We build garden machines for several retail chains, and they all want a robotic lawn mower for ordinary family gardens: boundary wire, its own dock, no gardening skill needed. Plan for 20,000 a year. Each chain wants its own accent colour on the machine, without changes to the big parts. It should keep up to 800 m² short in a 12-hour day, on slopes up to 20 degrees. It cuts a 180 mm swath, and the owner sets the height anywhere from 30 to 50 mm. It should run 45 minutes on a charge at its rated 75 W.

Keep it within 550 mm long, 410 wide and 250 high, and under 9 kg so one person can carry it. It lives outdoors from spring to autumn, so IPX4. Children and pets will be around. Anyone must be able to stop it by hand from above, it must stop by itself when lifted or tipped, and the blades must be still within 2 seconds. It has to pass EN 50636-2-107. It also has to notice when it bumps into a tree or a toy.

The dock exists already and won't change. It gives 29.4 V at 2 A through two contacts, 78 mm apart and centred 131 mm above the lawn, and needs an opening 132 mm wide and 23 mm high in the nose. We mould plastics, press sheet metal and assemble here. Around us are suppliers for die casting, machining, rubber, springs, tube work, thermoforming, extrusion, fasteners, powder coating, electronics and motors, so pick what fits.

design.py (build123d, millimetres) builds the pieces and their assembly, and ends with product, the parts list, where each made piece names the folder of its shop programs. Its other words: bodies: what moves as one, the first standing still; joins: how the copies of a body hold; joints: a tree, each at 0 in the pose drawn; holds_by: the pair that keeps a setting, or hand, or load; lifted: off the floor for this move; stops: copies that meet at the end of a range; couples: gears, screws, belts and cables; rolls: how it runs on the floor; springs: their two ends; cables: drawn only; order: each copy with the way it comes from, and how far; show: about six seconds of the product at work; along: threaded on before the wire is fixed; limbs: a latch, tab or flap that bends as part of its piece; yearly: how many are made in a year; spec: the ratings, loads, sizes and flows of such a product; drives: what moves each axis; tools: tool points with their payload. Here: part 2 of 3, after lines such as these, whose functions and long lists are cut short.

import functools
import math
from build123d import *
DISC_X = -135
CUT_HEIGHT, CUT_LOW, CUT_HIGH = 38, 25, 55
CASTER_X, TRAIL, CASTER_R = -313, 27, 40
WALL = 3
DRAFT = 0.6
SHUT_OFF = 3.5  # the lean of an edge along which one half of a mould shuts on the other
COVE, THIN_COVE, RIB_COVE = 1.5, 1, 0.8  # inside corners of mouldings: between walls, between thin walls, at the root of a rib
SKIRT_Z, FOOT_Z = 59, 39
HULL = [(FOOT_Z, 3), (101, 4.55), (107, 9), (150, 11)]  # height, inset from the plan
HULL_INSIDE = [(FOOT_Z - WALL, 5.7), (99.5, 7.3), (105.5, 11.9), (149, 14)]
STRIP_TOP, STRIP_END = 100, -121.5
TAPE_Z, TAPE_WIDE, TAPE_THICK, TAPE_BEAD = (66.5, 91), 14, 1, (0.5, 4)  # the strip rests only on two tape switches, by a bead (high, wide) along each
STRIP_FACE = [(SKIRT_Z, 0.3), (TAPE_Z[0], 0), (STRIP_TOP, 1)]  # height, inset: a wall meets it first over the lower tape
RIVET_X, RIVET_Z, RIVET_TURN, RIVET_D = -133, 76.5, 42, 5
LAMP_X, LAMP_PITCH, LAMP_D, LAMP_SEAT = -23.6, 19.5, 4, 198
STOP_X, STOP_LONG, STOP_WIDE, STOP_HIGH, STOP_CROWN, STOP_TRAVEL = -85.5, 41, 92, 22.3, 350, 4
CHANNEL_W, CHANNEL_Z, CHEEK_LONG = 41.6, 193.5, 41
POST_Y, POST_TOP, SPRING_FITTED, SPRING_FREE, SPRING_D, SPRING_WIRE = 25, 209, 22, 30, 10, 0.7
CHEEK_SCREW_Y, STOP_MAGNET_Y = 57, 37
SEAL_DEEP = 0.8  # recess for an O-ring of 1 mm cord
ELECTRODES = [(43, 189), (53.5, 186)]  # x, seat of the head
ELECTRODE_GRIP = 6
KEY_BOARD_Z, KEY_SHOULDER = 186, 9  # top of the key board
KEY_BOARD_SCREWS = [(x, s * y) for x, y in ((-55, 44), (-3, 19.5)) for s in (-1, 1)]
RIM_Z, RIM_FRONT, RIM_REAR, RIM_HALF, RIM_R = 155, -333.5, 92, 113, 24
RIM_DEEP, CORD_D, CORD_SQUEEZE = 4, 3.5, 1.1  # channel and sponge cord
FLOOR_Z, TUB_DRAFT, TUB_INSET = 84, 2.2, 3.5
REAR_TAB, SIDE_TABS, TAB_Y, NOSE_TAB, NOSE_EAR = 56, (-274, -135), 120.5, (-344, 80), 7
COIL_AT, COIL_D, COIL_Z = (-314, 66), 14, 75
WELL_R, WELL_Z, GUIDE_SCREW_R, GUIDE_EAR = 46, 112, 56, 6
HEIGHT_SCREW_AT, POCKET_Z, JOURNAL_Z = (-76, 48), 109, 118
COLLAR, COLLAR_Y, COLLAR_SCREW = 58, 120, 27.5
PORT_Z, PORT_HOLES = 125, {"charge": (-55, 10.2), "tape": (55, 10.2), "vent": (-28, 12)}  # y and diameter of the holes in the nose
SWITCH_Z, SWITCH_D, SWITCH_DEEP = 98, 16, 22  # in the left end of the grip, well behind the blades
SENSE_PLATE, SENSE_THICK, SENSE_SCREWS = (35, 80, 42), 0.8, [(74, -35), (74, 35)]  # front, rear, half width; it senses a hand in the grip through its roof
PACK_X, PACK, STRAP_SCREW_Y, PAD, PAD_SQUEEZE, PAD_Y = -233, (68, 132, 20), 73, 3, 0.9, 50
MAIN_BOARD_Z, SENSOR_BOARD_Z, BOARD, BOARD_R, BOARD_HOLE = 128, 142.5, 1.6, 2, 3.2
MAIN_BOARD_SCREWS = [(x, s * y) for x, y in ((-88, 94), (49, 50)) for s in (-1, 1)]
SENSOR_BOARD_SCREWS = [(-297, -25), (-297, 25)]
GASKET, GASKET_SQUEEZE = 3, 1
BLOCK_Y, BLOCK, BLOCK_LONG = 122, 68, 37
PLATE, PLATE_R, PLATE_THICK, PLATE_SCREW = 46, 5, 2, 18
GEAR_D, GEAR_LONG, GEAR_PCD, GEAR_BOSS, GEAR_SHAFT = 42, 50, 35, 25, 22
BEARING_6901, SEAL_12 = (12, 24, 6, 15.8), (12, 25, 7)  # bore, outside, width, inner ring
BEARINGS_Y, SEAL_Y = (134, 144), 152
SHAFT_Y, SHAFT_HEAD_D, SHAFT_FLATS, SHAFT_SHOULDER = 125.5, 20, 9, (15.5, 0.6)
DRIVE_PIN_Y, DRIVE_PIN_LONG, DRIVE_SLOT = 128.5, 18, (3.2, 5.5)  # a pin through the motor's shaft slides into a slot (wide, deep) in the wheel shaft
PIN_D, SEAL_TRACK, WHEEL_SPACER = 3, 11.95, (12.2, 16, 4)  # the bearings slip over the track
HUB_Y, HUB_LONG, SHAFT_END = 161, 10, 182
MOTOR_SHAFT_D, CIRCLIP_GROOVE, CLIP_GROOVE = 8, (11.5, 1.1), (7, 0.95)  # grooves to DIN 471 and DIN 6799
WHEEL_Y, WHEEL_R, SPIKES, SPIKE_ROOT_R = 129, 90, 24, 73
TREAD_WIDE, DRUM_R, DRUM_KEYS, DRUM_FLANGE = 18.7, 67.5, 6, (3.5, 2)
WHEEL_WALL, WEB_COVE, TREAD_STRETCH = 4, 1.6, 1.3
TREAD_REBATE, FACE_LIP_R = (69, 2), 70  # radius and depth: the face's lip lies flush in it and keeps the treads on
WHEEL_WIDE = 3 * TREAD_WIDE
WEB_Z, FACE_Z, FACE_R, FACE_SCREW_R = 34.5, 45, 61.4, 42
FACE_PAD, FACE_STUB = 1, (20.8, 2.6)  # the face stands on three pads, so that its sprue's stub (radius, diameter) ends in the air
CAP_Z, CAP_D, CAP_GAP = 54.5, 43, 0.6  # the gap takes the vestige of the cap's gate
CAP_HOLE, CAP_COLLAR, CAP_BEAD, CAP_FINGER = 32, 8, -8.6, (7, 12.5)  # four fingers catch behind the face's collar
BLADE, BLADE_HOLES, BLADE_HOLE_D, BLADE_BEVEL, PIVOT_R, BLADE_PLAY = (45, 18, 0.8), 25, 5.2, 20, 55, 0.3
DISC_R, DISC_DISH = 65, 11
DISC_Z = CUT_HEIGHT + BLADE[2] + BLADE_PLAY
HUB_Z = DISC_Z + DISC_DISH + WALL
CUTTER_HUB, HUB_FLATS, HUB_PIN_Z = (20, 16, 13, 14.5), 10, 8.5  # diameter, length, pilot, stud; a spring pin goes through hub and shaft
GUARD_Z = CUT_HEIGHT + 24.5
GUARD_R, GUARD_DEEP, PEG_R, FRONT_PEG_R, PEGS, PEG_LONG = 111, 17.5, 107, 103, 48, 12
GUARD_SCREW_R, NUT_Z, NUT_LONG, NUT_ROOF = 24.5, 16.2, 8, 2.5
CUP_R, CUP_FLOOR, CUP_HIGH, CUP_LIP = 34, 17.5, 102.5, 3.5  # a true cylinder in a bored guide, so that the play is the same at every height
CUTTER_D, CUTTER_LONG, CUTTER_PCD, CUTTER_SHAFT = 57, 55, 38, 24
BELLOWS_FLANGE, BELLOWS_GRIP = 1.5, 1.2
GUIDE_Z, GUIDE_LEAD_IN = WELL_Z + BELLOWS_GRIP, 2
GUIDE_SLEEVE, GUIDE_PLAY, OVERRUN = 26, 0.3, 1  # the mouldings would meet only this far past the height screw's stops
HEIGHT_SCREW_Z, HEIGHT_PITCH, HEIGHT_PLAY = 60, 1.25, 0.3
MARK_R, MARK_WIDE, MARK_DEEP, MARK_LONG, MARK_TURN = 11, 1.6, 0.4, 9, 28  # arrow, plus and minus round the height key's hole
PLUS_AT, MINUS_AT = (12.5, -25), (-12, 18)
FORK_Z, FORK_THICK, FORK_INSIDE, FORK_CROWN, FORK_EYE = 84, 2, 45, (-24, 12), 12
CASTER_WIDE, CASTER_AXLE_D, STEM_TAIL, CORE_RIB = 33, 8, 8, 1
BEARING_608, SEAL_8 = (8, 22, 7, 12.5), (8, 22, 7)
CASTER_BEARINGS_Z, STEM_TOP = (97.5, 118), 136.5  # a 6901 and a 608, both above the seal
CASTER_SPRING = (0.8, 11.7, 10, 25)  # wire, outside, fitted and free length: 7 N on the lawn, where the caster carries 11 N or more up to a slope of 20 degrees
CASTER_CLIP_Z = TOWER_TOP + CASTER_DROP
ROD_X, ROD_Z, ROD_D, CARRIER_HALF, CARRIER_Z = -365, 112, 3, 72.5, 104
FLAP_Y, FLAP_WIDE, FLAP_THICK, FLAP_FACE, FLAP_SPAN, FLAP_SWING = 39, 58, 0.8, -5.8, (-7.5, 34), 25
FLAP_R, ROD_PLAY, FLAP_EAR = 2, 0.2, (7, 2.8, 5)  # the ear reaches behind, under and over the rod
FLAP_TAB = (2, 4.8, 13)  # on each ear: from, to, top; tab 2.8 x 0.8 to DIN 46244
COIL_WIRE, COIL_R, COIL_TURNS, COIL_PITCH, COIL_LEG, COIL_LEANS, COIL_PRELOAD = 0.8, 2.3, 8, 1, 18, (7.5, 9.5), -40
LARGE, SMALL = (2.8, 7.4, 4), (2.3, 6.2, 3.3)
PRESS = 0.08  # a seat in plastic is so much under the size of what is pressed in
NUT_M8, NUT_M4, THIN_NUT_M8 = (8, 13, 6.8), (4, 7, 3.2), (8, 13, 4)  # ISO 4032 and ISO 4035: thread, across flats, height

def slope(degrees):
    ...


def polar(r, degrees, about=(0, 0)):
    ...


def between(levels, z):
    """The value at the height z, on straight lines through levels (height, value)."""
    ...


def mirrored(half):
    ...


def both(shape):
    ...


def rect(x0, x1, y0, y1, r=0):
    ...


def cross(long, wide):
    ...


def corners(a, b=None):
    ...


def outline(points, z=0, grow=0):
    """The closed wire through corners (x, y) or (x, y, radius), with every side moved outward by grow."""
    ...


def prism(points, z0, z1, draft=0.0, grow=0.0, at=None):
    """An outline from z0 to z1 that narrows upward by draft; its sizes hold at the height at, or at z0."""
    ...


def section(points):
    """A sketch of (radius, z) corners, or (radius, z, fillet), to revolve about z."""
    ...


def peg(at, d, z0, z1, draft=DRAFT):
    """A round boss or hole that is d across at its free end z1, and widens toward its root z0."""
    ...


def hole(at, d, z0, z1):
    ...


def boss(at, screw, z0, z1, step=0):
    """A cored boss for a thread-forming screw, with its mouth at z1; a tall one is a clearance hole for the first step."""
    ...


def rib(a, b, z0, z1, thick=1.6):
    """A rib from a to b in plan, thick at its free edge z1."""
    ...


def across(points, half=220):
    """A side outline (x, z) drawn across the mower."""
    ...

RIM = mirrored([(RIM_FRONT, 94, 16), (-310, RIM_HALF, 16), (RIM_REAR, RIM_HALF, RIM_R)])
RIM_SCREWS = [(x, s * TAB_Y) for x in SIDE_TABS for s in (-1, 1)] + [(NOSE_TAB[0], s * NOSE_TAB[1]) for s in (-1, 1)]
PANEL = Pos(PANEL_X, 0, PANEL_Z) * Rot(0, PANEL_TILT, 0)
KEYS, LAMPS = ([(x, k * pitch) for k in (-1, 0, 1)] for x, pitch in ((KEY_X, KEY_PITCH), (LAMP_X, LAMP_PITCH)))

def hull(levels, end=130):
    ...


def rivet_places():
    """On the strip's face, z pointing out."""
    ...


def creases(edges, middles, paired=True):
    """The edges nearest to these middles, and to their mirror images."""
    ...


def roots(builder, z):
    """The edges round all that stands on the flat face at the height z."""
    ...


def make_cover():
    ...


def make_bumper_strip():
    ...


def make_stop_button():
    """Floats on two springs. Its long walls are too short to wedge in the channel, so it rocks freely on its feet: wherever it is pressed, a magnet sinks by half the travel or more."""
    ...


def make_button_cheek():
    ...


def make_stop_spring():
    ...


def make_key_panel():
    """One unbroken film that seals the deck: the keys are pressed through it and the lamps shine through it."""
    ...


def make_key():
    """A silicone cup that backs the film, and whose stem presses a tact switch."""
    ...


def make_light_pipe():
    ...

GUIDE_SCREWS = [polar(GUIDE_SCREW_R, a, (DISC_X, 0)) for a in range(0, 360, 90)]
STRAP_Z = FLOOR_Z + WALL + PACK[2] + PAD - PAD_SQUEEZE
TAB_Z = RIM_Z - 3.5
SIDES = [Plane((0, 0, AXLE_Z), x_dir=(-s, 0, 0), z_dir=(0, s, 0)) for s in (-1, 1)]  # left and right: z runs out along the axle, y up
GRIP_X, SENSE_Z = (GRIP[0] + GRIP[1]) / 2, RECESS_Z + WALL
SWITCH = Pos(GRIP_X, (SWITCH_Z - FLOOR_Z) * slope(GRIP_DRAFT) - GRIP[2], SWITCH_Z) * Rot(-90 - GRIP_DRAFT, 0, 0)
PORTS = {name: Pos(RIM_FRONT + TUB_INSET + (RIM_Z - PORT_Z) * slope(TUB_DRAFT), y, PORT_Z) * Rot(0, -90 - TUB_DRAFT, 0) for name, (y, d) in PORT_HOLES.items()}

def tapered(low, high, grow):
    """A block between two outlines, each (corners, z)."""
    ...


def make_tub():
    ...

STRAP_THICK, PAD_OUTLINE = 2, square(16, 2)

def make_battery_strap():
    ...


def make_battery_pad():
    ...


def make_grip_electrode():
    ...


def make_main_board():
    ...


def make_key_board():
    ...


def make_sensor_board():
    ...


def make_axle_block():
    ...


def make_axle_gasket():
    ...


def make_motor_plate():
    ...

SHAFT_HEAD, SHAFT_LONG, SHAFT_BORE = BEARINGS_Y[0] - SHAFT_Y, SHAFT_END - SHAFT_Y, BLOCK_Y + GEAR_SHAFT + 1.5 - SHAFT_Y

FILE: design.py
SHAFT_GROOVE, SHAFT_SEAT, SHAFT_STUD = BEARINGS_Y[1] + BEARING_6901[2] + 0.05 - SHAFT_Y, HUB_Y - SHAFT_Y, HUB_Y + HUB_LONG - 0.1 - SHAFT_Y
STUD_RELIEF = (6.2, 2)  # of an M8 stud: diameter, width


def stud_profile(root, tip):
    """(radius, z) along an M8 stud from its shoulder to its chamfered tip."""
    way, (d, wide) = math.copysign(1, tip - root), STUD_RELIEF
    return [(d / 2, root), (d / 2, root + way * wide), (4, root + way * wide), (4, tip - way * 0.9), (3.1, tip), (0, tip)]


def bore_profile(end, mouth):
    """(radius, z) along the bore for a motor's shaft, from the drill's point to its lead-in."""
    way, r = math.copysign(1, mouth - end), MOTOR_SHAFT_D / 2
    return [(0, end - way * 1.4), (r, end), (r, mouth - way * 0.3), (r + 0.3, mouth)]


def groove_profile(r, z, groove):
    d, wide = groove
    return [(r, z), (d / 2, z), (d / 2, z + wide), (r, z + wide)]


def make_wheel_shaft():
    r, track, head, (shoulder, step), (wide, deep) = BEARING_6901[0] / 2, SEAL_TRACK / 2, SHAFT_HEAD_D / 2, SHAFT_SHOULDER, DRIVE_SLOT
    with BuildPart() as shaft:
        revolve(section([*bore_profile(SHAFT_BORE, 0), (head - 0.3, 0), (head, 0.3), (head, SHAFT_HEAD - step), (shoulder / 2, SHAFT_HEAD - step),
                         (shoulder / 2, SHAFT_HEAD), (r, SHAFT_HEAD), *groove_profile(r, SHAFT_GROOVE, CIRCLIP_GROOVE)[:3], (track, SHAFT_GROOVE + CIRCLIP_GROOVE[1]),
                         (track, SHAFT_STUD - 1.5), (r - 0.6, SHAFT_STUD), *stud_profile(SHAFT_STUD, SHAFT_LONG)]), Axis.Z)
        add(both(prism(rect(-8, 8, SHAFT_FLATS / 2, 8), SHAFT_SEAT, SHAFT_STUD + 1)), mode=Mode.SUBTRACT)
        add(prism(rect(-head, head, -wide / 2, wide / 2), 0, deep), mode=Mode.SUBTRACT)
    return shaft.part


# ---------------------------------------------------------------- Wheels


FACE_LIP_Z, FACE_SEAT = WHEEL_WIDE - TREAD_REBATE[1], WEB_Z + WHEEL_WALL + FACE_PAD
FACE_SCREWS = [polar(FACE_SCREW_R, a) for a in (30, 150, 270)]


def flatted(d, flats, z0, z1):
    return hole((0, 0), d, z0, z1) & prism(rect(-d, d, -flats / 2, flats / 2), z0, z1)


def make_wheel():
    """Drum, web and hub; the treads are stretched over the drum's keys, between its flange and the face's lip."""
    hub, inside, (wide, thick), end = HUB_Y - WHEEL_Y, DRUM_R - WHEEL_WALL, DRUM_FLANGE, FACE_LIP_Z - 0.5
    turn = Rot(0, 0, 15)  # the ribs stand out of line with the keys, so that no lump forms where both meet the drum
    with BuildPart() as wheel:
        revolve(turn * section([(inside + 0.4, -thick), (DRUM_R + wide, -thick), (DRUM_R + wide - 0.03, 0), (DRUM_R + 0.35, 0, THIN_COVE), (DRUM_R - 0.2, end - 1.5), (DRUM_R - 0.6, end),
                         (DRUM_R - 1.1, end), (inside - 0.35, FACE_Z + 2.5), (inside - 0.5, WEB_Z + WHEEL_WALL, WEB_COVE), (9, WEB_Z + WHEEL_WALL, 1), (8.9, hub + HUB_LONG), (0, hub + HUB_LONG), (0, hub),
                         (8.9, hub), (9, WEB_Z, 1), (inside - 0.1, WEB_Z, WEB_COVE)]), Axis.Z)
        key = tapered((rect(DRUM_R - 1, DRUM_R + 1.6, -2.3, 2.3), 0), (rect(DRUM_R - 0.9, DRUM_R + 1, -1.7, 1.7), end - 3), 0)
        web_rib = across([(8, hub + 1), (17, hub + 1), (inside + 1, 8), (inside + 1, WEB_Z + 1), (8, WEB_Z + 1)], 3) & rib((0, 0), (70, 0), WEB_Z + 2, 5, 1.8)
        with PolarLocations(0, DRUM_KEYS):
            add([key, turn * web_rib])
        fillet(wheel.edges().filter_by(lambda edge: abs(edge.center().Z - WEB_Z) < 0.01 and edge.length > DRUM_R / 2 and edge.geom_type != GeomType.CIRCLE), RIB_COVE)
        add([peg(at, SMALL[1] + 1, WEB_Z + 1, FACE_SEAT) for at in FACE_SCREWS])
        add(flatted(SEAL_TRACK + 0.1, SHAFT_FLATS + 0.1, hub, hub + HUB_LONG), mode=Mode.SUBTRACT)
        with Locations(FACE_SCREWS):
            Hole(SMALL[2] / 2)
    return wheel.part


def make_tread():
    def cut(r, half, thick):
        return Wire.make_polygon([(r, -half, 0), (r, half, 0), (r - thick / 80, half - 0.15, thick), (r - thick / 80, 0.15 - half, thick)])

    bore, (rebate, deep) = DRUM_R - TREAD_STRETCH, TREAD_REBATE
    spike = Solid.make_loft([cut(SPIKE_ROOT_R - 1, 6.6, 7.7), cut(WHEEL_R - 1.5, 3, 5.3), cut(WHEEL_R, 1.7, 5)], ruled=True)
    with BuildPart() as tread:
        revolve(section([(bore - 0.1, deep), (rebate, deep), (rebate + 0.05, 0), (SPIKE_ROOT_R, 0), (SPIKE_ROOT_R - 0.15, 8), (DRUM_R + 3.1, 8), (DRUM_R + 2.9, TREAD_WIDE),
                         (bore + 1, TREAD_WIDE), (bore + 0.1, TREAD_WIDE - 1.5)]), Axis.Z)
        with PolarLocations(0, SPIKES):
            add(spike)
        with PolarLocations(0, DRUM_KEYS, 180 / SPIKES):
            add(prism(rect(60, DRUM_R + 1.2, -1.9, 1.9), 0, TREAD_WIDE, -DRAFT), mode=Mode.SUBTRACT)
    return tread.part


def make_wheel_face():
    def dome(middle, edge, r, w):
        return Solid.revolve(section([(0, FACE_Z - w), (r - w, FACE_Z - w), (r - 0.08 - w, edge - w, w / 2), (26, middle - w), (0, middle - w)]), 360, Axis.Z)

    def star(w):
        spoke = prism(mirrored([(5, 16.5), (70, 9)]), 47 - w, 58, 25, grow=-1.1 * w, at=53)
        pocket = prism(mirrored([(34, 6), (68, 2.5)]), 51.6 - w, 58, -25, grow=1.1 * w, at=52)
        with BuildPart() as body:
            with PolarLocations(0, 3, 90):
                add(spoke - pocket)
            add(peg((0, 0), 50 - 2 * w, 46 - w, 57, 20))
            add(dome(CAP_Z + 1, 53, FACE_R - 0.4, w), mode=Mode.INTERSECT)
            add(dome(51, 49.5, FACE_R, w))
            add(peg((0, 0), CAP_D + (0.4 + 2 * w if w else 2 * CAP_GAP), 60, CAP_Z - w), mode=Mode.SUBTRACT)
        return body.part

    with BuildPart() as face:
        add(star(0))
        revolve(section([(FACE_R - 1, FACE_Z + 0.8), (FACE_R - 0.2, FACE_Z + 0.8), (FACE_R + 5, FACE_LIP_Z, THIN_COVE), (FACE_LIP_R, FACE_LIP_Z), (FACE_LIP_R - 0.05, WHEEL_WIDE),
                         (FACE_R + 4, WHEEL_WIDE), (FACE_R - 0.1, FACE_Z + 4.5, THIN_COVE), (FACE_R - 1.5, FACE_Z + 4.3)]), Axis.Z)
        add(star(2), mode=Mode.SUBTRACT)
        add(peg((0, 0), CAP_HOLE + 3, CAP_Z - 1, CAP_Z - CAP_COLLAR, 1.5))
        fillet(roots(face, CAP_Z - 2), RIB_COVE)
        add(peg((0, 0), CAP_HOLE, FACE_Z, CAP_Z, 0.9), mode=Mode.SUBTRACT)
        add([boss(at, SMALL, 49.4, FACE_SEAT) for at in FACE_SCREWS])
        add(peg((FACE_STUB[0], 0), FACE_STUB[1], CAP_Z - 1, FACE_SEAT))
    return face.part


def make_hub_cap():
    r = CAP_HOLE / 2
    with BuildPart() as cap:
        revolve(section([(0, 0.6), (r - 1.5, 0.2, 0.8), (r - 1.3, CAP_BEAD - 3), (r - 0.5, CAP_BEAD - 3), (r + 0.6, CAP_BEAD), (r + 0.6, -CAP_COLLAR - 0.1),
                         (r - 0.1, -CAP_COLLAR - 0.1), (r - 0.1, 0), (CAP_D / 2, 0), (CAP_D / 2 - 0.03, 1.7, 0.7), (0, 2.2)]), Axis.Z)
        near, far = CAP_FINGER
        add([prism(rect(x0, x1, -20, 20), CAP_BEAD - 4, 0, DRAFT, at=0) for x0, x1 in ((-20, -far), (-near, near), (far, 20))], mode=Mode.SUBTRACT)
    return cap.part


# ---------------------------------------------------------------- Cutter

NUT_AT = (HEIGHT_SCREW_AT[0] - DISC_X, HEIGHT_SCREW_AT[1])
GUARD_SCREWS = [polar(GUARD_SCREW_R, a) for a in range(0, 360, 90)]
CUTTER_SCREWS = [polar(CUTTER_PCD / 2, a) for a in range(45, 360, 90)]
CUP_SEAL_Z = CUP_FLOOR - WALL - SEAL_8[2]
GUIDE_LOWEST = GUIDE_Z - GUARD_Z + CUT_HEIGHT - CUT_LOW  # the height on the cup that is level with the guide's flange at the lowest cut
GUIDE_HIGH, CUP_KEY_Z = CUP_HIGH - GUIDE_LOWEST - OVERRUN, GUIDE_LOWEST + 1 + OVERRUN


def make_motor_cup():
    top, floor, inside = CUP_HIGH + WALL, CUP_FLOOR - WALL, CUP_R - 3.3
    with BuildPart() as cup:
        revolve(section([(inside + 0.15, BELLOWS_GRIP), (CUP_R, BELLOWS_GRIP), (CUP_R, CUP_HIGH, THIN_COVE), (CUP_R + CUP_LIP - 0.03, CUP_HIGH), (CUP_R + CUP_LIP, top),
                         (inside + (top - CUP_FLOOR) * slope(DRAFT), top), (inside, CUP_FLOOR, COVE), (9, CUP_FLOOR), (9, floor), (11, floor), (11, CUP_SEAL_Z + 0.6),
                         (11.3, CUP_SEAL_Z), (13.8, CUP_SEAL_Z), (13.9, floor, THIN_COVE), (inside, floor, COVE)]), Axis.Z)
        add(both(prism(rect(-1.4, 1.4, CUP_R - 0.8, CUP_R + 1.8), CUP_KEY_Z, CUP_HIGH)))  # keys
        add([boss(at, LARGE, floor + 1, 0) for at in GUARD_SCREWS])
        add([rib(polar(GUARD_SCREW_R + 2.4, a), polar(CUP_R - 2.5, a), floor + 1, 3) for a in range(0, 360, 90)])
        add([hole(at, 4.4, floor - 1, CUP_FLOOR) for at in CUTTER_SCREWS], mode=Mode.SUBTRACT)
    return cup.part


def keyways():
    return both(prism(rect(-1.6, 1.6, CUP_R - 2, CUP_R + 2 + GUIDE_PLAY), 1, GUIDE_HIGH, -DRAFT))


def make_guide_housing():
    """Its sleeve reaches down into the bellows: the guide is long enough for a screw that lifts from one side."""
    bore = CUP_R + GUIDE_PLAY
    with BuildPart() as guide:
        with BuildSketch():
            Circle(WELL_R + 5)
            with PolarLocations(GUIDE_SCREW_R - 5, 4):
                SlotCenterToCenter(10, 2 * GUIDE_EAR)
        extrude(amount=WALL)
        add([peg((0, 0), 2 * bore + 5.8, 1, GUIDE_HIGH), peg((0, 0), 2 * bore + 4.4, 1, -GUIDE_SLEEVE)])
        add(both(prism(rect(-4.6, 4.6, bore, bore + 4.8), 1, GUIDE_HIGH, DRAFT, at=GUIDE_HIGH)))
        fillet([edge for z in (0, WALL) for edge in roots(guide, z)], COVE)
        with PolarLocations(0, 4, 45):
            add(across([(bore + 1, 1), (WELL_R + 4, 1), (WELL_R + 4, 4), (bore + 2, 26), (bore + 1, 26)], 2) & rib((0, 0), (60, 0), 0, 30))
        add(turned([(0, -GUIDE_SLEEVE), (bore, -GUIDE_SLEEVE), (bore, GUIDE_HIGH - GUIDE_LEAD_IN), (bore + 0.6, GUIDE_HIGH), (0, GUIDE_HIGH)]), mode=Mode.SUBTRACT)
        add(keyways(), mode=Mode.SUBTRACT)
        with PolarLocations(GUIDE_SCREW_R, 4):
            Hole(LARGE[2] / 2)
    return guide.part


def bellows_folds(off):
    top = WELL_Z - GUARD_Z
    return [((38.5, 44.5)[k % 2] + off, BELLOWS_FLANGE + (top - BELLOWS_FLANGE) * k / 7) for k in range(8)]


def make_bellows():
    top = WELL_Z - GUARD_Z
    with BuildPart() as bellows:
        revolve(section([(CUP_R - 4, 0), (39.2, 0), *bellows_folds(0.7), (WELL_R + 3.5, top), (WELL_R + 3.5, top + BELLOWS_FLANGE),
                         (43.8, top + BELLOWS_FLANGE), *bellows_folds(-0.7)[::-1], (CUP_R - 4, BELLOWS_FLANGE)]), Axis.Z)
    return bellows.part


def height_marks():
    """About the key's hole: an arrow that points from plus to minus."""
    inner, outer = MARK_R - MARK_WIDE / 2, MARK_R + MARK_WIDE / 2
    with BuildSketch() as marks:
        with BuildLine():
            CenterArc((0, 0), inner, -30, 160)
            CenterArc((0, 0), outer, -30, 160)
            Line(polar(inner, -30), polar(outer, -30))
            Polyline(polar(inner, 130), polar(inner - 1.2, 130), polar(MARK_R + 0.5, 155), polar(outer + 1.6, 130), polar(outer, 130))
        make_face()
        with Locations(PLUS_AT, MINUS_AT):
            Rectangle(MARK_WIDE, MARK_LONG, MARK_TURN)
        with Locations(PLUS_AT):
            Rectangle(MARK_LONG, MARK_WIDE, MARK_TURN)
    return marks.sketch


def make_guard():
    rim, stop = WALL - GUARD_DEEP, FLOOR_Z - GUARD_Z - (CUT_HIGH - CUT_HEIGHT) - OVERRUN
    with BuildPart() as guard:
        revolve(section([(12, 0), (58, 0), (58.1, stop), (59.9, stop), (60, 0), (97.5, 0, 3), (102.5, rim), (GUARD_R - 0.03, rim), (GUARD_R, -GUARD_DEEP),
                         (100, -GUARD_DEEP), (95, -WALL, 1), (12, -WALL)]), Axis.Z)
        add(prism(mirrored([(-120, 32), (-106, 19)]), -GUARD_DEEP, 1, -1), mode=Mode.SUBTRACT)  # clears the caster
        spots = [(polar(PEG_R, 180 + k * 360 / PEGS), 5) for k in range(2, PEGS - 1)]
        spots += [(polar(FRONT_PEG_R, 180 + k * 360 / PEGS), 2) for k in (-1, 0, 1)]  # slimmer at the root, between the blades and the caster's swing
        add([peg(at, 4.6, -GUARD_DEEP, -GUARD_DEEP - PEG_LONG, draft) - peg(at, 2.8, -GUARD_DEEP - PEG_LONG, -GUARD_DEEP) for at, draft in spots])
        add([rib(polar(59, a), polar(95, a), -1, 3) for a in range(15, 360, 60)])
        add([peg(NUT_AT, 20.6, -1, NUT_Z + 2.5), peg(NUT_AT, 15.5, NUT_Z, NUT_Z + NUT_LONG + NUT_ROOF)])
        add([peg(NUT_AT, 15.8, -WALL, NUT_Z), hole(NUT_AT, 9, 0, NUT_Z + NUT_LONG), hole(NUT_AT, 8.5, 0, 30)], mode=Mode.SUBTRACT)
        extrude(Pos(*NUT_AT, -WALL) * height_marks(), MARK_DEEP, dir=(0, 0, 1), mode=Mode.SUBTRACT)
        with Locations(GUARD_SCREWS):
            Hole(LARGE[2] / 2)
    return guard.part


NUT_LOW = GUARD_Z + NUT_Z - (CUT_HEIGHT - CUT_LOW) - HEIGHT_SCREW_Z  # on the screw; both stops are on it, so the key's force stays out of the mouldings
HEIGHT_COLLAR = (13, NUT_LOW + CUT_HIGH - CUT_LOW + NUT_LONG + NUT_ROOF, POCKET_Z - HEIGHT_PLAY - HEIGHT_SCREW_Z)  # diameter, from, to
HEIGHT_THREAD, HEIGHT_GROOVE, HEIGHT_LONG, KEY_SOCKET = 44.5, JOURNAL_Z + 1.6 - HEIGHT_SCREW_Z, 63, (4, 4)
STUB_R, STUB_GROOVE = 3.5, (6, 0.74)  # the clip's end is thinner than the O-ring's bore, so that no edge of its groove (DIN 6799) touches the ring
SEAL_LEAD_IN = 18  # the cone that opens the O-ring, ISO 3601-2
HEIGHT_CONE = HEIGHT_GROOVE - (4 - STUB_R) / slope(SEAL_LEAD_IN)
HEIGHT_TIP = [(STUB_R, HEIGHT_LONG - 0.6), (STUB_R - 0.4, HEIGHT_LONG), (0, HEIGHT_LONG)]


def make_height_screw():
    d, z0, z1 = HEIGHT_COLLAR
    with BuildPart() as screw:
        revolve(section([(0, 0), (4, 0), (4, HEIGHT_THREAD), (3.6, HEIGHT_THREAD), (3.6, z0), (d / 2, z0),
                         (d / 2, z1), (4, z1), (4, HEIGHT_CONE, 0.4), *groove_profile(STUB_R, HEIGHT_GROOVE, STUB_GROOVE), *HEIGHT_TIP]), Axis.Z)
        with BuildSketch():
            RegularPolygon(KEY_SOCKET[0] / 2, 6, major_radius=False)  # 4 mm hexagon key, ISO 2936
        extrude(amount=KEY_SOCKET[1], mode=Mode.SUBTRACT)
    return screw.part


HUB_PILOT, HUB_BORE_END = 0.05 - WALL, 1.5  # the washer lands on the pilot, so the nut (10 N m) does not crush the disc


def make_disc_hub():
    d, long, pilot, stud = CUTTER_HUB
    with BuildPart() as hub:
        revolve(section([*bore_profile(HUB_BORE_END, long), (d / 2 - 0.5, long), (d / 2, long - 0.5), (d / 2, 0), (pilot / 2, 0),
                         (pilot / 2, HUB_PILOT + 0.3), (pilot / 2 - 0.3, HUB_PILOT), *stud_profile(HUB_PILOT, -stud)]), Axis.Z)
        add(both(prism(rect(-9, 9, HUB_FLATS / 2, 9), HUB_PILOT, 0)), mode=Mode.SUBTRACT)
        add(Plane.YZ * hole((0, HUB_PIN_Z), PIN_D, -d, d), mode=Mode.SUBTRACT)
    return hub.part


def make_disc():
    with BuildPart() as disc:
        revolve(section([(0, DISC_DISH), (39, DISC_DISH, 1), (43, 0, 3), (DISC_R, 0), (DISC_R - 0.1, 6), (DISC_R - 2.2, 6), (DISC_R - 2.3, WALL), (45, WALL, 1),
                         (41, DISC_DISH + WALL, 3), (0, DISC_DISH + WALL)]), Axis.Z)
        spots = [polar(PIVOT_R, a) for a in (30, 150, 270)]
        add([peg(at, 10, 1, 9.5) for at in spots])
        add([hole(at, 5, 0, 7.5) for at in spots], mode=Mode.SUBTRACT)
        add(flatted(CUTTER_HUB[2] + 0.1, HUB_FLATS + 0.1, DISC_DISH, DISC_DISH + WALL), mode=Mode.SUBTRACT)
    return disc.part


BLADE_HEEL = (BLADE[0] - BLADE_HOLES) / 2


def make_blade():
    long, wide, thick = BLADE
    back = wide / 2 - thick / slope(BLADE_BEVEL)
    with BuildPart() as blade:
        with BuildSketch(Plane.YZ.offset(-BLADE_HEEL)):
            Polygon((-wide / 2, 0), (wide / 2, 0), (back, thick), (-back, thick), align=None)
        extrude(amount=long)
        with Locations((0, 0), (BLADE_HOLES, 0)):
            Hole(BLADE_HOLE_D / 2)
    return blade.part


BLADE_SCREW_HEAD, BLADE_SCREW_LONG, BLADE_SCREW_NECK, BLADE_SCREW_RECESS = (9.5, 2.4), 6.6, (3.1, 1), (4.6, 1, 1.6)
SHOULDER_Z = -BLADE[2] - BLADE_PLAY
BLADE_SCREW = [(0, -BLADE_SCREW_LONG), (2, -BLADE_SCREW_LONG), *groove_profile(2, SHOULDER_Z - BLADE_SCREW_NECK[1], BLADE_SCREW_NECK)[:3], (2.5, SHOULDER_Z),
               (2.5, 0), (BLADE_SCREW_HEAD[0] / 2, 0), (BLADE_SCREW_HEAD[0] / 2, 1.2), (3.2, BLADE_SCREW_HEAD[1]), (0, BLADE_SCREW_HEAD[1])]


def make_blade_screw():
    long, wide, deep = BLADE_SCREW_RECESS
    with BuildPart() as screw:
        revolve(section(BLADE_SCREW), Axis.Z)
        add(prism(cross(long, wide), BLADE_SCREW_HEAD[1] - deep, BLADE_SCREW_HEAD[1]), mode=Mode.SUBTRACT)
    return screw.part


# ---------------------------------------------------------------- Caster

FORK_AXLE = (TRAIL, CASTER_R - FORK_Z)
FORK_TIP = [(*polar(FORK_EYE / math.cos(math.radians(half)), a, FORK_AXLE), FORK_EYE - 0.5) for a, half in ((246, 24), (302, 32), (366, 32))]
FORK_LEG = [(FORK_CROWN[0], -6, 4), *FORK_TIP, (FORK_CROWN[1], -6, 4)]
STEM_DS, RIVETED = (11.9, 9.6, 7.85), (11.5, 1.5)  # in the seal and lower bearing, in the spring, in the upper bearing; a riveted end: diameter, height
STEM_STOP = CASTER_BEARINGS_Z[1] - FORK_Z - FORK_THICK
STEM_SEAT = STEM_STOP - CASTER_SPRING[2]

STEM_GROOVE, STEM_LONG = CASTER_CLIP_Z - FORK_Z - FORK_THICK, STEM_TOP - FORK_Z - FORK_THICK
CASTER_HUB = FORK_INSIDE / 2 - 2.3


def make_caster_fork():
    t, half = FORK_THICK, FORK_INSIDE / 2
    with BuildPart() as fork:
        channel = [(-half - t, -60), (-half, -60), (-half, 0, t), (half, 0, t), (half, -60), (half + t, -60), (half + t, t, 2 * t), (-half - t, t, 2 * t)]
        extrude(Plane.YZ * Face(outline(channel)), 50, both=True)
        with BuildSketch(Plane.XZ):
            add(Face(outline([(FORK_CROWN[0], t), *FORK_LEG, (FORK_CROWN[1], t)])))
            with Locations(FORK_AXLE):
                Circle(CASTER_AXLE_D / 2, mode=Mode.SUBTRACT)
        extrude(amount=30, both=True, mode=Mode.INTERSECT)
        add(hole((0, 0), STEM_TAIL, -1, 3), mode=Mode.SUBTRACT)
    return fork.part


def stem_profile(groove=True):
    """(radius, z) from the fork up to the tip."""
    big, middle, r = (d / 2 for d in STEM_DS)
    return [(STEM_TAIL / 2, 0), (big, 0), (big, STEM_SEAT - 0.8), (big - 0.25, STEM_SEAT), (middle, STEM_SEAT), (middle, STEM_STOP), (r, STEM_STOP),
            *(groove_profile(r, STEM_GROOVE, CLIP_GROOVE) if groove else []), (r, STEM_LONG - 0.6), (r - 0.4, STEM_LONG), (0, STEM_LONG)]


def make_caster_spring():
    wire, outside, fitted, _ = CASTER_SPRING
    return ring(outside - 2 * wire, outside, fitted)


def make_caster_stem():
    head, thick = RIVETED
    with BuildPart() as stem:
        revolve(section([(0, -FORK_THICK - thick), (head / 2, -FORK_THICK - thick), (head / 2, -FORK_THICK), (STEM_TAIL / 2, -FORK_THICK), *stem_profile()]), Axis.Z)
    return stem.part


def make_caster_axle():
    half, (head, thick) = FORK_INSIDE / 2 + FORK_THICK, RIVETED
    with BuildPart() as axle:
        Cylinder(CASTER_AXLE_D / 2, 2 * half)
        with Locations((0, 0, half + thick / 2), (0, 0, -half - thick / 2)):
            Cylinder(head / 2, thick)
    return axle.part


CORE_R, CORE_HALF, CORE_BORE = CASTER_R - 6, CASTER_WIDE / 2 - 2, 8.2


def make_caster_core():
    bore = CORE_BORE / 2
    side = [(CORE_R + CORE_RIB, 1.2), (CORE_R, 1.3), (CORE_R - 0.2, CORE_HALF), (CORE_R - 2.6, CORE_HALF), (CORE_R - 2.8, 1.5), (7.4, 1.5), (7.1, CASTER_HUB), (bore, CASTER_HUB)]
    with BuildPart() as core:
        revolve(section(mirrored(side)), Axis.Z)
        with PolarLocations(0, 6):
            add([rib((6.5, 0), (CORE_R - 2, 0), s, s * (CORE_HALF - 2)) for s in (-1, 1)])
    return core.part


def make_caster_tyre():
    half = CASTER_WIDE / 2
    with BuildPart() as tyre:
        with BuildSketch(Plane.XZ):
            with BuildLine():
                seat = [(CORE_R + CORE_RIB, 1.2), (CORE_R, 1.3), (CORE_R - 0.2, CORE_HALF), (CORE_R - 2, CORE_HALF), (CORE_R - 1.9, half), (CASTER_R - 3.5, half)]
                Polyline(*mirrored(seat[::-1]))
                ThreePointArc((CASTER_R - 3.5, half), (CASTER_R, 0), (CASTER_R - 3.5, -half))
            make_face()
        revolve(axis=Axis.Z)
    return tyre.part


# ---------------------------------------------------------------- Charging contacts

CARRIER_FLOOR, CARRIER_TOP, ROD_UP, ROD_BRIDGE = 2.5, TAB_Z - CARRIER_Z, ROD_Z - CARRIER_Z, (2.2, 4.8)
CARRIER_ENDS, CARRIER_RIB, ROD_TOP = (-7, 32.5), (30, 2, 9), ROD_UP + ROD_D / 2 + 0.1  # front and rear; the rib's place, thickness and height


def carrier_room():
    inside, (front, rear), (x, thick, high), top = FLAP_Y + FLAP_WIDE / 2 + 0.4, CARRIER_ENDS, CARRIER_RIB, CARRIER_TOP + 1
    with BuildPart() as room:
        add(prism(rect(-20, 45, -inside, inside), CARRIER_FLOOR, top, -DRAFT))
        add(rib((x, -inside - 1), (x, inside + 1), 1, high, thick), mode=Mode.SUBTRACT)
        fillet(creases(room.edges(), [(5, inside, CARRIER_FLOOR), (x - thick / 2, 0, CARRIER_FLOOR), (x - thick / 2, inside, 6)]), COVE)
        fillet(creases(room.edges(), [(x + thick / 2, 0, CARRIER_FLOOR)]), THIN_COVE)
        add(prism(rect(-21, FLAP_EAR[0] + 2, -inside, inside), CARRIER_FLOOR, top, -DRAFT))  # the flaps' ears stop on the flat floor
        add(across([(-50, CARRIER_FLOOR), (front, CARRIER_FLOOR), (front + (16 - CARRIER_FLOOR) * slope(SHUT_OFF), 16), (13, top), (-50, top)]))
        add(across([(70, CARRIER_FLOOR), (rear, CARRIER_FLOOR), (rear - (high - CARRIER_FLOOR) * slope(SHUT_OFF), high), (27.5, 41), (27.5 - (top - 41) * slope(SHUT_OFF), top), (70, top)]))
        finger = prism(rect(-4.5, 4.5, FLAP_Y - FLAP_WIDE / 2 - 4, FLAP_Y - FLAP_WIDE / 2 - 0.4), 1, ROD_UP + 3, DRAFT)
        notch = across([(-ROD_D / 2, ROD_UP - ROD_D / 2, 1.4), (ROD_D / 2, ROD_UP - ROD_D / 2, 1.4), (ROD_D / 2 + 0.1, 15), (-ROD_D / 2 - 0.1, 15)], 20)
        bridge = prism(rect(-4.5, 4.5, *ROD_BRIDGE), 1, ROD_UP + 4, SHUT_OFF, at=ROD_TOP)  # holds the rod's inner end down
        add(both(finger - notch) + both(bridge), mode=Mode.SUBTRACT)
    return room.part


def carrier_rod_holes(reach=5):
    return [(Plane((0, 0, ROD_UP), z_dir=side.z_dir) * hole((0, 0), ROD_D - PRESS, 60, CARRIER_HALF + reach), side.z_dir) for side in SIDES]


def make_contact_carrier():
    ear, back = NOSE_TAB[0] - ROD_X, FLAP_FACE + FLAP_THICK
    with BuildPart() as carrier:
        add(prism(rect(*CARRIER_ENDS, -CARRIER_HALF, CARRIER_HALF), 0, CARRIER_TOP, -DRAFT, at=CARRIER_FLOOR))
        add(both(prism(rect(ear - NOSE_EAR, ear + NOSE_EAR, CARRIER_HALF - 1, NOSE_TAB[1] + NOSE_EAR), CARRIER_TOP - WALL, CARRIER_TOP, -1)))
        fillet(creases(carrier.edges(), [(ear, CARRIER_HALF, CARRIER_TOP - WALL)]), COVE)
        add(carrier_room(), mode=Mode.SUBTRACT)
        for y0, y1, x in ((10, 68, back), (17, 23, 13), (27, 51, 5), (55, 61, 13)):
            add(both(prism(rect(-10, x, y0, y1), 0, CARRIER_FLOOR)), mode=Mode.SUBTRACT)
        add(both(prism(rect(-ROD_D / 2, ROD_D / 2, *ROD_BRIDGE), 0, ROD_TOP, SHUT_OFF, grow=0.1, at=ROD_TOP)), mode=Mode.SUBTRACT)
        add(both(hole((ear, NOSE_TAB[1]), LARGE[2], 40, CARRIER_TOP)) + [tool for tool, way in carrier_rod_holes()], mode=Mode.SUBTRACT)
    return carrier.part


def make_charge_flap():
    t, half, (tail, low, high) = FLAP_THICK, FLAP_WIDE / 2, FLAP_EAR
    with BuildPart() as flap:
        channel = [(FLAP_FACE, half, 2 * t), (tail, half), (tail, half - t), (FLAP_FACE + t, half - t, t)]
        add(prism(mirrored(channel), -low, high))
        add(both(prism(rect(*FLAP_TAB[:2], half - t, half), high, FLAP_TAB[2])))
        with BuildSketch(Plane.YZ.offset(FLAP_FACE)):
            with Locations((0, sum(FLAP_SPAN) / 2)):
                RectangleRounded(FLAP_WIDE - 4 * t, FLAP_SPAN[1] - FLAP_SPAN[0], FLAP_R)
        extrude(amount=t)
        add(Plane.XZ * hole((0, 0), ROD_D + ROD_PLAY, -half, half), mode=Mode.SUBTRACT)
    return flap.part


COIL_ANGLE = 360 * COIL_TURNS + 90 - sum(COIL_LEANS)
COIL_WIDE = COIL_PITCH * COIL_ANGLE / 360
COIL_START = Vector(*polar(COIL_R, 180 + COIL_LEANS[0]), -COIL_WIDE / 2)
COIL_END = Vector(*polar(COIL_R, 270 - COIL_LEANS[1]), COIL_WIDE / 2)
LEG_TIPS = COIL_START + Vector(*polar(COIL_LEG, 90 + COIL_LEANS[0])), COIL_END + Vector(*polar(COIL_LEG, -COIL_LEANS[1]))


def make_flap_spring():
    with BuildPart() as spring:
        Cylinder(COIL_R + COIL_WIRE / 2, COIL_WIDE + COIL_WIRE)
        Cylinder(COIL_R - COIL_WIRE / 2, COIL_WIDE + COIL_WIRE, mode=Mode.SUBTRACT)
        for root, tip in zip((COIL_START, COIL_END), LEG_TIPS):
            add(Solid.make_cylinder(COIL_WIRE / 2 - 0.01, COIL_LEG, Plane(root, z_dir=tip - root)))
    return spring.part


# ---------------------------------------------------------------- Bought parts


def turned(points):
    with BuildPart() as part:
        revolve(section(points), Axis.Z)
    return part.part


def ring(bore, outside, wide):
    return turned(rect(bore / 2, outside / 2, 0, wide))


def pan_screw(d, long, head, high, point):
    with BuildPart() as screw:
        revolve(section([(0, -long), (point / 2, -long), (d / 2, d - point - long), (d / 2, 0), (head / 2, 0), (head / 2, high / 2), (head / 3, high), (0, high)]), Axis.Z)
        add(prism(cross(head / 2, d / 4), high / 3, high), mode=Mode.SUBTRACT)
    return screw.part


def socketed(profile, flats, z0, z1):
    with BuildPart() as screw:
        revolve(section(profile), Axis.Z)
        with BuildSketch(Plane.XY.offset(z0)):
            RegularPolygon(flats / 2, 6, major_radius=False)
        extrude(amount=z1 - z0, mode=Mode.SUBTRACT)
    return screw.part


def nut(d, flats, high, collar=0):
    with BuildPart() as part:
        with BuildSketch():
            RegularPolygon(flats / 2, 6, major_radius=False)
        extrude(amount=high)
        if collar:
            add(peg((0, 0), flats - 2.6, high, high + collar, 20))
        Hole(d / 2)
    return part.part


def o_ring(bore, cord):
    with BuildPart() as part:
        Torus((bore + cord) / 2, cord / 2)
    return part.part


def e_clip(groove):
    d, wide = groove
    with BuildPart() as clip:
        add(ring(d, 2 * d, wide - 0.05))
        add(prism(rect(0, 8, 0.5 - d / 2, d / 2 - 0.5), 0, 1), mode=Mode.SUBTRACT)
    return clip.part


def make_circlip():
    with BuildPart() as clip:
        add(ring(11.5, 14.9, 1))
        add(prism(rect(6.5, 9, -3, 3), 0, 1))
        add([prism(rect(0, 10, -0.5, 0.5), 0, 1), *both(hole((7.6, 1.8), 1.5, 0, 1))], mode=Mode.SUBTRACT)
    return clip.part


def bearing_rings(size):
    bore, outside, wide, inner = size
    shield, lip = inner / 2 + 0.3, outside / 2 - 1.4
    outer = [(shield, 0.4), (lip, 0.4), (lip, 0), (outside / 2, 0)]
    return ring(bore, inner, wide), turned(outer + [(r, wide - z) for r, z in outer[::-1]])


def lip_seal(bore, outside, wide):
    r, big = bore / 2, outside / 2
    return turned([(r + 1.5, 0), (big, 0), (big, wide), (big - 1.5, wide), (big - 1.5, 1.5), (r + 2.4, 1.5), (r + 2, wide - 1.5), (r + 0.8, wide - 1.5), (r - 0.15, wide - 2.8)])


GEAR_MOTOR_LONG = 110
GEAR_HOLES = [polar(GEAR_PCD / 2, a) for a in range(0, 360, 90)]


def make_gearmotor():
    r = GEAR_D / 2
    with BuildPart() as motor:
        revolve(section([(0, -7), (4.1, -7), (4.1, 2.5), (GEAR_BOSS / 2, 2.5), (GEAR_BOSS / 2, 0), (r, 0), (r, -GEAR_LONG), (r - 0.2, -GEAR_LONG), (r - 0.2, 11 - GEAR_MOTOR_LONG),
                         (r - 3, 11 - GEAR_MOTOR_LONG), (r - 3, -GEAR_MOTOR_LONG), (0, -GEAR_MOTOR_LONG)]), Axis.Z)
        add([hole(at, 4, -8, 0) for at in GEAR_HOLES], mode=Mode.SUBTRACT)
        add(prism(rect(-7.5, 7.5, 6, 11), -GEAR_MOTOR_LONG - 3, -GEAR_MOTOR_LONG))  # six-way socket
    return motor.part


def motor_shaft(long, pin):
    with BuildPart() as shaft:
        revolve(section([(0, -7), (4, -7), (4, long - 0.4), (3.6, long), (0, long)]), Axis.Z)
        add(Plane.YZ * hole((0, pin), PIN_D, -5, 5), mode=Mode.SUBTRACT)
    return shaft.part


def make_cutter_motor():
    r = CUTTER_D / 2
    with BuildPart() as motor:
        revolve(section([(0, -7), (4.1, -7), (4.1, 2), (8.9, 2), (8.9, 0), (r, 0), (r, -9), (r - 0.5, -9), (r - 0.5, 14 - CUTTER_LONG), (r, 14 - CUTTER_LONG),
                         (r, -CUTTER_LONG, 2), (0, -CUTTER_LONG)]), Axis.Z)
        add([hole(at, 4, -8, 0) for at in CUTTER_SCREWS], mode=Mode.SUBTRACT)
    return motor.part


def make_battery():
    with BuildPart() as pack:
        Box(*PACK, align=(Align.CENTER, Align.CENTER, Align.MIN))
        fillet(pack.edges().filter_by(Axis.X), 8)
    return pack.part


def make_rim_seal():
    path = outline(RIM, 0, -1.2)
    with BuildPart() as cord:
        sweep(Face(Wire.make_circle(CORD_D / 2, Plane(path @ 0, z_dir=path % 0))), path)
    return cord.part


def tape_switch(middle):
    levels = [(z, between(HULL, z) - TAPE_THICK) for z in (middle - TAPE_WIDE / 2, middle + TAPE_WIDE / 2)]
    with BuildPart() as tape:
        add(hull(levels))
        add(hull([(z, inset + TAPE_THICK) for z, inset in levels], 140), mode=Mode.SUBTRACT)
        add(prism(rect(STRIP_END - 8, 150, -200, 200), SKIRT_Z, STRIP_TOP), mode=Mode.SUBTRACT)
    return tape.part


def make_push_rivet():
    grip = between(HULL_INSIDE, RIVET_Z) - between(STRIP_FACE, RIVET_Z) + 0.1
    return turned([(0, -10), (1.6, -10), (2.9, -grip - 0.6), (2.9, -grip), (2.45, -grip), (2.45, -0.2), (8, -0.2), (8, 0.6), (6, 1.4), (0, 1.8)])


def snap_in(d, flange, high, deep):
    """What snaps into the tub's wall: its flange outside on z = 0, a barb behind the wall."""
    r = d / 2 - 0.15
    return turned([(0, -deep), (r - 0.6, -deep), (r, -WALL - 2.5), (r + 0.6, -WALL - 0.6), (r + 0.6, -WALL), (r, -WALL), (r, 0), (flange / 2, 0),
                   (flange / 2, high / 2), (flange / 2 - 2, high), (0, high)])


def make_spring_pin():
    with BuildPart() as pin:
        add(ring(PIN_D - 1.2, PIN_D, CUTTER_HUB[0]))
        add(prism(rect(0, PIN_D, -0.15, 0.15), 0, CUTTER_HUB[0]), mode=Mode.SUBTRACT)
    return pin.part


SOCKET_FACE, SOCKET_TAIL, PLUG_REACH, PLUG_BEND, PLUG_ARM = 8, 10, 6.5, 19, 24  # M8 connectors to IEC 61076-2-104


def make_panel_socket():
    """Fitted from inside: its flange, with its own seal, lies on z = 0."""
    return turned([(0, -SOCKET_TAIL), (2.5, -SOCKET_TAIL), (2.5, -7), (5, -7), (5, -2), (6.5, -2), (6.5, 0), (5, 0), (5, SOCKET_FACE), (4, SOCKET_FACE), (4, 1), (0, 1)])


def make_angled_plug():
    with BuildPart() as body:
        revolve(section([(0, 0), (4, 0), (4, PLUG_REACH), (5, PLUG_REACH), (5, 11), (6.25, 11), (6.25, PLUG_BEND + 6.25, 2), (0, PLUG_BEND + 6.25)]), Axis.Z)
        add(Plane.YZ * peg((0, PLUG_BEND), 9, 0, PLUG_ARM, 2))
    return body.part


def make_receptacle():
    """Pushed over a tab that stands on z = 0; its rolled jaws are sprung a little closer than the tab is thick."""
    half, jaw = (FLAP_TAB[1] - FLAP_TAB[0]) / 2, FLAP_THICK / 2 - 0.12
    with BuildPart() as clip:
        add(prism(rect(-half - 0.4, half + 0.4, -0.75, 0.75, 0.4), 1.5, 15))
        add(prism(rect(-half, half, -jaw, jaw), 0, 8.5), mode=Mode.SUBTRACT)
    return clip.part


def make_ring_lug():
    with BuildPart() as lug:
        with BuildSketch():
            Circle(4)
            with Locations((0, 7.5)):
                Rectangle(4, 11)
            Circle(2.15, mode=Mode.SUBTRACT)
        extrude(amount=0.8)
    return lug.part


# ---------------------------------------------------------------- Assembly

FLIP = Rot(180, 0, 0)
CARRIAGE, CASTER_AXLE = Pos(DISC_X, 0, GUARD_Z), Pos(CASTER_X + TRAIL, 0, CASTER_R) * Rot(90, 0, 0)
BLADE_TURNS = (30, 150, 270)
WASHER, LUG = 1.6, 0.8
ROD_LONG, COIL_LONG = 70, 16
STOP_Z = CHANNEL_Z + STOP_TRAVEL
SOCKETS = {name: PORTS[name] * Pos(0, 0, -WALL) * Rot(0, 0, turn) for name, turn in (("charge", 90), ("tape", -90))}  # the plugs point inboard
NOSE_PLUGS = {name: place * Pos(0, 0, SOCKET_FACE - PLUG_REACH) for name, place in SOCKETS.items()}
TERMINALS = [(ROD_X + sum(FLAP_TAB[:2]) / 2, s * (FLAP_Y - (FLAP_WIDE - FLAP_THICK) / 2), ROD_Z + FLAP_EAR[2]) for s in (-1, 1)]  # on the inner ears


def on_axle(y, at=(0, 0)):
    """The same place on the left and on the right wheel drive."""
    return [Location(side) * Pos(*at, y) for side in SIDES]


def round_axle(y, spots):
    return [Location(side) * Pos(*at, y) for side in SIDES for at in spots]


if __name__ == "__main__":
    large, small = {n: pan_screw(3.5, n, 6.6, 2.9, 0.7) for n in (13, 16, 19, 32)}, {n: pan_screw(2.9, n, 5.5, 2.4, 0.6) for n in (9.5, 13, 25)}
    motor_screw, washer, lock_nut, magnet = pan_screw(4, 8, 8, 3.1, 3.4), ring(8.4, 16, WASHER), nut(*NUT_M8, 2.4), turned(rect(0, 3, 0, 3))
    electrode = socketed([(0, -12), (2, -12), (2, 0), (3.5, 0), (3.5, 3.6), (3.1, 4), (0, 4)], 3, 1.8, 4)
    wheel_inner, wheel_outer = bearing_rings(BEARING_6901)
    caster_inner, caster_outer = bearing_rings(BEARING_608)
    cheek, spring, key, pipe, rivet, lug, clip = make_button_cheek(), make_stop_spring(), make_key(), make_light_pipe(), make_push_rivet(), make_ring_lug(), e_clip(CLIP_GROOVE)
    gasket, block, plate, gearmotor, shaft, circlip = make_axle_gasket(), make_axle_block(), make_motor_plate(), make_gearmotor(), make_wheel_shaft(), make_circlip()
    wheel, tread, face, cap, blade, blade_screw = make_wheel(), make_tread(), make_wheel_face(), make_hub_cap(), make_blade(), make_blade_screw()
    flap, flap_spring, rod, coil = make_charge_flap(), make_flap_spring(), turned(rect(0, ROD_D / 2, 0, ROD_LONG)), turned(rect(0, COIL_D / 2, 0, COIL_LONG))
    gear_shaft, wheel_seal, spacer = motor_shaft(GEAR_SHAFT, DRIVE_PIN_Y - BLOCK_Y), lip_seal(*SEAL_12), ring(*WHEEL_SPACER)
    drive_pin, receptacle, socket, socket_nut, nose_plug = turned(rect(0, PIN_D / 2, 0, DRIVE_PIN_LONG)), make_receptacle(), make_panel_socket(), nut(10, 12, 2.5), make_angled_plug()
    insert, wide_washer, electrode_seal, electrode_nut = turned(rect(2, 2.5, -6, 0)), ring(8.4, 24, 2), o_ring(4, 1), nut(*NUT_M4, 1.8)
    cheek_seal, pad = o_ring(3, 1), make_battery_pad()
    rows = [row * Rot(0, 0, -180 / SPIKES) for row in (Pos(0, 0, 0), Pos(0, 0, 2 * TREAD_WIDE) * FLIP, Pos(0, 0, WHEEL_WIDE) * FLIP)]
    pivots = [Pos(DISC_X, 0, CUT_HEIGHT) * Rot(0, 0, a) * Pos(PIVOT_R, 0, 0) for a in BLADE_TURNS]
    lower_bearing, upper_bearing = (Pos(CASTER_X, 0, z) for z in CASTER_BEARINGS_Z)
    hinges = [Pos(ROD_X, s * FLAP_Y, ROD_Z) for s in (-1, 1)]
    assembly = Compound(children=[
        Pos(0, 0, 0) * make_tub(),  # Tub-1
        Pos(0, 0, 0) * make_cover(),  # Cover-1
        Pos(0, 0, RIM_Z - RIM_DEEP + CORD_D / 2) * make_rim_seal(),  # Rim seal-1
        *[Pos(*at, TAB_Z) * FLIP * large[16] for at in RIM_SCREWS[:2]],  # Rim screw
        *[Pos(*at, TAB_Z) * FLIP * large[32] for at in RIM_SCREWS[2:4]],  # Long rim screw
        *[Pos(*at, TAB_Z - WALL) * FLIP * large[16] for at in RIM_SCREWS[4:]],  # Carrier screw
        *[Pos(REAR_TAB, s * TAB_Y, RIM_Z + WALL) * large[16] for s in (-1, 1)],  # Deck screw
        Pos(0, 0, 0) * make_bumper_strip(),  # Bumper strip-1
        Pos(0, 0, 0) * tape_switch(TAPE_Z[0]),  # Tape switch-1
        Pos(0, 0, 0) * tape_switch(TAPE_Z[1]),  # Upper tape switch-1
        *[Location(place) * rivet for place in rivet_places()],  # Push rivet
        Pos(STOP_X, 0, STOP_Z) * make_stop_button(),  # Stop button-1
        *[Pos(STOP_X, s * STOP_MAGNET_Y, STOP_Z + 0.5) * magnet for s in (-1, 1)],  # Stop magnet
        *[Pos(STOP_X, s * POST_Y, CHANNEL_Z) * spring for s in (-1, 1)],  # Stop spring
        *[Pos(STOP_X, 0, CHANNEL_Z) * Rot(0, 0, a) * Pos(0, CHEEK_SCREW_Y, 0) * cheek for a in (180, 0)],  # Button cheek
        *[Pos(STOP_X, s * CHEEK_SCREW_Y, CHANNEL_Z - SEAL_DEEP / 2) * cheek_seal for s in (-1, 1)],  # Cheek seal
        *[Pos(STOP_X, s * CHEEK_SCREW_Y, CHANNEL_Z - WALL) * FLIP * small[9.5] for s in (-1, 1)],  # Cheek screw
        PANEL * make_key_panel(),  # Key panel-1
        Pos(*KEYS[0], KEY_BOARD_Z) * key,  # Auto key-1
        Pos(*KEYS[1], KEY_BOARD_Z) * key,  # Start key-1
        Pos(*KEYS[2], KEY_BOARD_Z) * key,  # Home key-1
        *[Pos(*at, LAMP_SEAT) * pipe for at in LAMPS],  # Light pipe
        Pos(0, 0, KEY_BOARD_Z - BOARD) * make_key_board(),  # Key board-1
        *[Pos(*at, KEY_BOARD_Z - BOARD) * FLIP * small[9.5] for at in KEY_BOARD_SCREWS],  # Key board screw
        *[Pos(x, 0, z) * electrode for x, z in ELECTRODES],  # Rain electrode
        *[Pos(x, 0, z - SEAL_DEEP / 2) * electrode_seal for x, z in ELECTRODES],  # Electrode seal
        *[Pos(x, 0, z - ELECTRODE_GRIP - LUG) * Rot(0, 0, a) * lug for (x, z), a in zip(ELECTRODES, (180, 0))],  # Ring lug
        *[Pos(x, 0, z - ELECTRODE_GRIP - LUG) * FLIP * electrode_nut for x, z in ELECTRODES],  # Electrode nut
        Pos(0, 0, MAIN_BOARD_Z) * make_main_board(),  # Main board-1
        *[Pos(*at, MAIN_BOARD_Z + BOARD) * small[9.5] for at in MAIN_BOARD_SCREWS],  # Main board screw
        Pos(0, 0, SENSOR_BOARD_Z) * make_sensor_board(),  # Sensor board-1
        *[Pos(*at, SENSOR_BOARD_Z + BOARD) * small[25] for at in SENSOR_BOARD_SCREWS],  # Sensor board screw
        *[Pos(COIL_AT[0], s * COIL_AT[1], COIL_Z) * coil for s in (-1, 1)],  # Wire coil
        Pos(PACK_X, 0, FLOOR_Z + WALL) * make_battery(),  # Battery-1
        *[Pos(PACK_X, s * PAD_Y, STRAP_Z - PAD) * pad for s in (-1, 1)],  # Battery pad
        Pos(PACK_X, 0, STRAP_Z) * make_battery_strap(),  # Battery strap-1
        *[Pos(PACK_X, s * STRAP_SCREW_Y, STRAP_Z + STRAP_THICK) * large[16] for s in (-1, 1)],  # Strap screw
        SWITCH * snap_in(SWITCH_D, 19, 3, SWITCH_DEEP),  # Main switch-1
        Pos(0, 0, SENSE_Z) * make_grip_electrode(),  # Grip electrode-1
        Pos(*SENSE_SCREWS[1], SENSE_Z + SENSE_THICK) * lug,  # Grip lug-1
        *[Pos(*at, SENSE_Z + SENSE_THICK + lift) * large[16] for at, lift in zip(SENSE_SCREWS, (0, LUG))],  # Electrode screw
        SOCKETS["charge"] * socket,  # Charge socket-1
        SOCKETS["tape"] * socket,  # Tape socket-1
        *[place * Pos(0, 0, WALL) * socket_nut for place in SOCKETS.values()],  # Socket nut
        NOSE_PLUGS["charge"] * nose_plug,  # Charge plug-1
        NOSE_PLUGS["tape"] * nose_plug,  # Tape plug-1
        PORTS["vent"] * snap_in(PORT_HOLES["vent"][1], 17, 4, 8),  # Vent-1
        *[place * gasket for place in on_axle(COLLAR_Y - GASKET_SQUEEZE)],  # Axle gasket
        *[place * block for place in on_axle(BLOCK_Y)],  # Axle block
        *[place * large[16] for place in round_axle(BLOCK_Y + WALL, corners(COLLAR_SCREW))],  # Block screw
        *[place * plate for place in on_axle(BLOCK_Y)],  # Motor plate
        *[place * FLIP * small[9.5] for place in round_axle(BLOCK_Y, corners(PLATE_SCREW))],  # Plate screw
        *[place * gearmotor for place in on_axle(BLOCK_Y)],  # Gearmotor
        *[place * gear_shaft for place in on_axle(BLOCK_Y)],  # Gearmotor shaft
        *[place * motor_screw for place in round_axle(BLOCK_Y + PLATE_THICK, GEAR_HOLES)],  # Gearmotor screw
        *[place * shaft for place in on_axle(SHAFT_Y)],  # Wheel shaft
        *[place * Rot(0, 90, 0) * drive_pin for place in on_axle(DRIVE_PIN_Y, (-DRIVE_PIN_LONG / 2, 0))],  # Drive pin
        *[place * spacer for place in on_axle(BEARINGS_Y[0] + BEARING_6901[2])],  # Wheel spacer
        *[Location(side) * Pos(0, 0, y) * wheel_inner for side in SIDES for y in BEARINGS_Y],  # Wheel bearing inner
        *[Location(side) * Pos(0, 0, y) * wheel_outer for side in SIDES for y in BEARINGS_Y],  # Wheel bearing outer
        *[place * circlip for place in on_axle(SHAFT_Y + SHAFT_GROOVE)],  # Circlip
        *[place * FLIP * wheel_seal for place in on_axle(SEAL_Y + SEAL_12[2])],  # Wheel seal
        *[place * wheel for place in on_axle(WHEEL_Y)],  # Wheel
        *[place * row * tread for place in on_axle(WHEEL_Y) for row in rows],  # Tread
        *[place * face for place in on_axle(WHEEL_Y)],  # Wheel face
        *[place * FLIP * small[13] for place in round_axle(WHEEL_Y + WEB_Z, FACE_SCREWS)],  # Face screw
        *[place * washer for place in on_axle(HUB_Y + HUB_LONG)],  # Wheel washer
        *[place * lock_nut for place in on_axle(HUB_Y + HUB_LONG + WASHER)],  # Wheel nut
        *[place * cap for place in on_axle(WHEEL_Y + CAP_Z)],  # Hub cap
        Pos(DISC_X, 0, GUIDE_Z) * make_guide_housing(),  # Guide housing-1
        *[Pos(*at, GUIDE_Z + WALL) * large[19] for at in GUIDE_SCREWS],  # Guide screw
        CARRIAGE * make_bellows(),  # Bellows-1
        CARRIAGE * make_motor_cup(),  # Motor cup-1
        CARRIAGE * Pos(0, 0, CUP_SEAL_Z) * lip_seal(*SEAL_8),  # Cutter seal-1
        CARRIAGE * Pos(0, 0, CUP_FLOOR) * FLIP * make_cutter_motor(),  # Cutter motor-1
        CARRIAGE * Pos(0, 0, CUP_FLOOR) * FLIP * motor_shaft(CUTTER_SHAFT, GUARD_Z + CUP_FLOOR - HUB_Z - HUB_PIN_Z),  # Cutter rotor-1
        *[CARRIAGE * Pos(*at, CUP_FLOOR - WALL) * FLIP * motor_screw for at in CUTTER_SCREWS],  # Cutter motor screw
        CARRIAGE * make_guard(),  # Guard-1
        *[CARRIAGE * Pos(*at, -WALL) * FLIP * large[13] for at in GUARD_SCREWS],  # Guard screw
        CARRIAGE * Pos(*NUT_AT, NUT_Z + NUT_LONG) * turned(rect(4, 4.5, -NUT_LONG, 0)),  # Height nut-1
        Pos(*HEIGHT_SCREW_AT, HEIGHT_SCREW_Z) * make_height_screw(),  # Height screw-1
        Pos(*HEIGHT_SCREW_AT, JOURNAL_Z - 1) * o_ring(8, 1.5),  # Height screw seal-1
        Pos(*HEIGHT_SCREW_AT, JOURNAL_Z) * washer,  # Height screw washer-1
        Pos(*HEIGHT_SCREW_AT, JOURNAL_Z + WASHER) * e_clip(STUB_GROOVE),  # Height screw clip-1
        Pos(*HEIGHT_SCREW_AT, HEIGHT_SCREW_Z + NUT_LOW) * FLIP * nut(*THIN_NUT_M8),  # Height stop nut-1
        Pos(DISC_X, 0, HUB_Z) * make_disc_hub(),  # Disc hub-1
        Pos(DISC_X - CUTTER_HUB[0] / 2, 0, HUB_Z + HUB_PIN_Z) * Rot(0, 90, 0) * make_spring_pin(),  # Hub pin-1
        Pos(DISC_X, 0, DISC_Z) * make_disc(),  # Disc-1
